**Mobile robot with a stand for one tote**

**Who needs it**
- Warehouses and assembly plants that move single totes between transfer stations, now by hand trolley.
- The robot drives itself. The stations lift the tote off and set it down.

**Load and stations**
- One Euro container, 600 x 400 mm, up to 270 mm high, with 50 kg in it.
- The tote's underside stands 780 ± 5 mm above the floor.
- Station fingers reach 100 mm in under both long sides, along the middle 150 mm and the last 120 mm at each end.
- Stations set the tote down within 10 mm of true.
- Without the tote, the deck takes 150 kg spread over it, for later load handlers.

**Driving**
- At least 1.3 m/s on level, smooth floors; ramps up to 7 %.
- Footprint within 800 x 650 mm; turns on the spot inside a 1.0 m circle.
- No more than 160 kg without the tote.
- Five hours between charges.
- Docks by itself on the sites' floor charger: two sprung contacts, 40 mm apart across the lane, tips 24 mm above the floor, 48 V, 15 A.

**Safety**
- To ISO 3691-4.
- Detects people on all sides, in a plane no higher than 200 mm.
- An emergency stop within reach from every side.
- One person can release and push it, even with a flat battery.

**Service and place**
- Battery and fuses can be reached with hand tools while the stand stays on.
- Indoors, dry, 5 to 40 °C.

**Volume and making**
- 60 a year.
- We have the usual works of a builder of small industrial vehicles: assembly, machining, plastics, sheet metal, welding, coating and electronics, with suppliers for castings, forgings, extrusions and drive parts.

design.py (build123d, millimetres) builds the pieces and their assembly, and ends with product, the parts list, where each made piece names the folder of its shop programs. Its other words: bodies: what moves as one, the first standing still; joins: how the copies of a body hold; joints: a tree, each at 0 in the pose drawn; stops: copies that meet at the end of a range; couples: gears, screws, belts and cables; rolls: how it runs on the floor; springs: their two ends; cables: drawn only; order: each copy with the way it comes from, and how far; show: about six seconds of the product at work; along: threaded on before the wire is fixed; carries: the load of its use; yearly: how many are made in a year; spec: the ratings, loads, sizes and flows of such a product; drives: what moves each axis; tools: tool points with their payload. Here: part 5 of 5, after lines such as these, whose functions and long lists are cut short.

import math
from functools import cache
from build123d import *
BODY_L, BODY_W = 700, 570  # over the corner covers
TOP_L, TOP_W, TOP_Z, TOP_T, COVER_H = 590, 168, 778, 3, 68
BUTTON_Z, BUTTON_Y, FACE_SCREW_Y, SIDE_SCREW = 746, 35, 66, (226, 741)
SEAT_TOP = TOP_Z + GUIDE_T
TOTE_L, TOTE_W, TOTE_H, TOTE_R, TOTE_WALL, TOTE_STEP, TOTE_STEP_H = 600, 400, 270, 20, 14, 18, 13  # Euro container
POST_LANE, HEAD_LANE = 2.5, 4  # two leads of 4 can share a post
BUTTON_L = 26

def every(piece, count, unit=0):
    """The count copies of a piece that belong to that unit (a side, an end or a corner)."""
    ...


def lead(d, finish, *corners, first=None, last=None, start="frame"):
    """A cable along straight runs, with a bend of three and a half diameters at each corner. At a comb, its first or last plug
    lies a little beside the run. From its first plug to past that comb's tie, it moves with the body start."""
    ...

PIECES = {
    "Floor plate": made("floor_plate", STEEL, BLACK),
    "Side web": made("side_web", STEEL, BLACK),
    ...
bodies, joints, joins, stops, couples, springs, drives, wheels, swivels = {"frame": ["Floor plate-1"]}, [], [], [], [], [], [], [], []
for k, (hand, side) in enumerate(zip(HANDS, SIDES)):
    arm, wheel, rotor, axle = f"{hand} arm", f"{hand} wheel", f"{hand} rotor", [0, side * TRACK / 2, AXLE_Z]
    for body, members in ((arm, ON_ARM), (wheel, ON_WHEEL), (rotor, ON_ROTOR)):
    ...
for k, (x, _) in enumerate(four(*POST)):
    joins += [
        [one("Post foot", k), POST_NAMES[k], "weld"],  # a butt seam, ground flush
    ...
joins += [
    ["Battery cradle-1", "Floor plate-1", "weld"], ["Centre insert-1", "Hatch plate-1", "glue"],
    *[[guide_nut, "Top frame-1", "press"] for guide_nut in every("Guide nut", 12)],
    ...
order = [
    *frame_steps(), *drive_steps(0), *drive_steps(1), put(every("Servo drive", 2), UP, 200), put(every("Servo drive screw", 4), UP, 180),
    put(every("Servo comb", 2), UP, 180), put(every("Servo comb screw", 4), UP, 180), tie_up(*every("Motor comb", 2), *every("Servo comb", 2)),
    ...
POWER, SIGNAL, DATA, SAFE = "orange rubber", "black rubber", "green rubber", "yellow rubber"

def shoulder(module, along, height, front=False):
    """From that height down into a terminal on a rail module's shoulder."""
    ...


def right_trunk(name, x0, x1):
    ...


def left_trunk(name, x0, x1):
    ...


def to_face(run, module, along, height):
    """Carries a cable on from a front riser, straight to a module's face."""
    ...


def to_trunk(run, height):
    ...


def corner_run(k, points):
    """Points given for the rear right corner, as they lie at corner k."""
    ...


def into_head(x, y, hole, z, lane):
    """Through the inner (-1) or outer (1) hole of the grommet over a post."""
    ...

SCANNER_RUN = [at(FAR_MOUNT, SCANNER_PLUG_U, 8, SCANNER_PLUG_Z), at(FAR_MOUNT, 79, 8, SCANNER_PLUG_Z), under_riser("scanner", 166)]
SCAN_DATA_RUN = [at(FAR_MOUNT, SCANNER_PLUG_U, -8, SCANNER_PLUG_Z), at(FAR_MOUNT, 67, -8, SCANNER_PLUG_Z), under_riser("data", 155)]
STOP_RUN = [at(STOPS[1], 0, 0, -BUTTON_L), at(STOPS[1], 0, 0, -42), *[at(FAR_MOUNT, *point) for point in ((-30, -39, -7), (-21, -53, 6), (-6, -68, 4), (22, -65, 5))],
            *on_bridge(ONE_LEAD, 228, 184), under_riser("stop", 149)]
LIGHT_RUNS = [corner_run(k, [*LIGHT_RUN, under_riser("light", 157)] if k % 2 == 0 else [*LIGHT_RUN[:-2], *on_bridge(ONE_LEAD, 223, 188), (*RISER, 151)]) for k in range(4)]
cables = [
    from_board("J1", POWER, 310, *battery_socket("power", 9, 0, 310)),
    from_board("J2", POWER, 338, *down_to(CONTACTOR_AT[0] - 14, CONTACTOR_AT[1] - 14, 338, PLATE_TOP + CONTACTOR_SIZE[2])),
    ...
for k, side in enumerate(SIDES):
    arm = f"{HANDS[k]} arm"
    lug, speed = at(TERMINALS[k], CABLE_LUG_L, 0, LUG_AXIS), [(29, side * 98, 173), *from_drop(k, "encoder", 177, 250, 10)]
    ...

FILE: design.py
cables += [
    lead(7, SAFE, *to_face(corner_run(0, SCANNER_RUN), "Safety controller", 6, 238)),
    lead(6, DATA, *to_face(corner_run(0, SCAN_DATA_RUN), "Ethernet switch", 16, 250)),
    lead(4, SAFE, *to_face(corner_run(0, STOP_RUN), "Safety controller", -6, 256)),
    lead(4, SIGNAL, *to_face(LIGHT_RUNS[0], "IO module", -13, 244)),
    lead(4, SIGNAL, *to_face(LIGHT_RUNS[3], "IO module", 18, 266)),
    lead(7, SAFE, *to_trunk(SCANNER_RUN, 242), *right_trunk("scanner", 227, -55), *shoulder("Safety controller", 6, 314)),
    lead(6, DATA, *to_trunk(SCAN_DATA_RUN, 233), *right_trunk("data", 204, -38), *shoulder("Ethernet switch", 17, 328)),
    lead(4, SAFE, *to_trunk(STOP_RUN, 296), *right_trunk("stop", 199, -44), *shoulder("Safety controller", -6, 324)),
    lead(4, SIGNAL, *to_trunk(LIGHT_RUNS[2], 309), *right_trunk("light", 185, -40), *shoulder("IO module", 19, 328)),
    lead(4, SIGNAL, *to_trunk(LIGHT_RUNS[1], 227), *left_trunk("light", 231, 36), *shoulder("IO module", -27, 322)),
]
for end, y, post, hole, lane, rise in ((-1, 0, 1, -1, -POST_LANE, 12), (-1, BUTTON_Y, 1, 1, POST_LANE, -14), (-1, -BUTTON_Y, -1, -1, -POST_LANE, 21), (1, 0, 1, -1, -POST_LANE, 12)):
    inside, down = end * (TOP_L / 2 - BUTTON_L), into_head(end, post, hole, BUTTON_Z + rise, lane)
    cables.append(lead(4, SAFE, (inside, y, BUTTON_Z), (inside - end * 28, y, BUTTON_Z), (inside - end * 28, *down[0][1:]), *down))

product = {
    "name": "Mobile robot with bin stand",
    "yearly": 60,
    "pieces": PIECES,
    "bodies": bodies,
    "joins": joins,
    "joints": joints,
    "stops": stops,
    "couples": couples,
    "springs": springs,
    "drives": drives,
    "tools": [{"on": "Top frame-1", "at": [0, 0, SEAT_TOP], "payload_kg": 50}],
    "rolls": {"along": [-1, 0, 0], "wheels": wheels},
    "carries": [{"on": ["Inner panel-1"], "newtons": 1500}, {"on": every("End guide", 2) + every("Side guide", 4), "newtons": 500}],
    "cables": cables,
    "order": order,
    "show": [
        {"move": {"roll": 700}, "seconds": 2.5, "light": True},
        {"move": {swivel: 180 for swivel in swivels}, "seconds": 1},
        {"move": {"roll": 0}, "seconds": 2.5},
    ],
    "spec": {"size": [BODY_L, BODY_W, SEAT_TOP + TOTE_H], "grams": 141500, "volts": 48, "watts": 950},
}
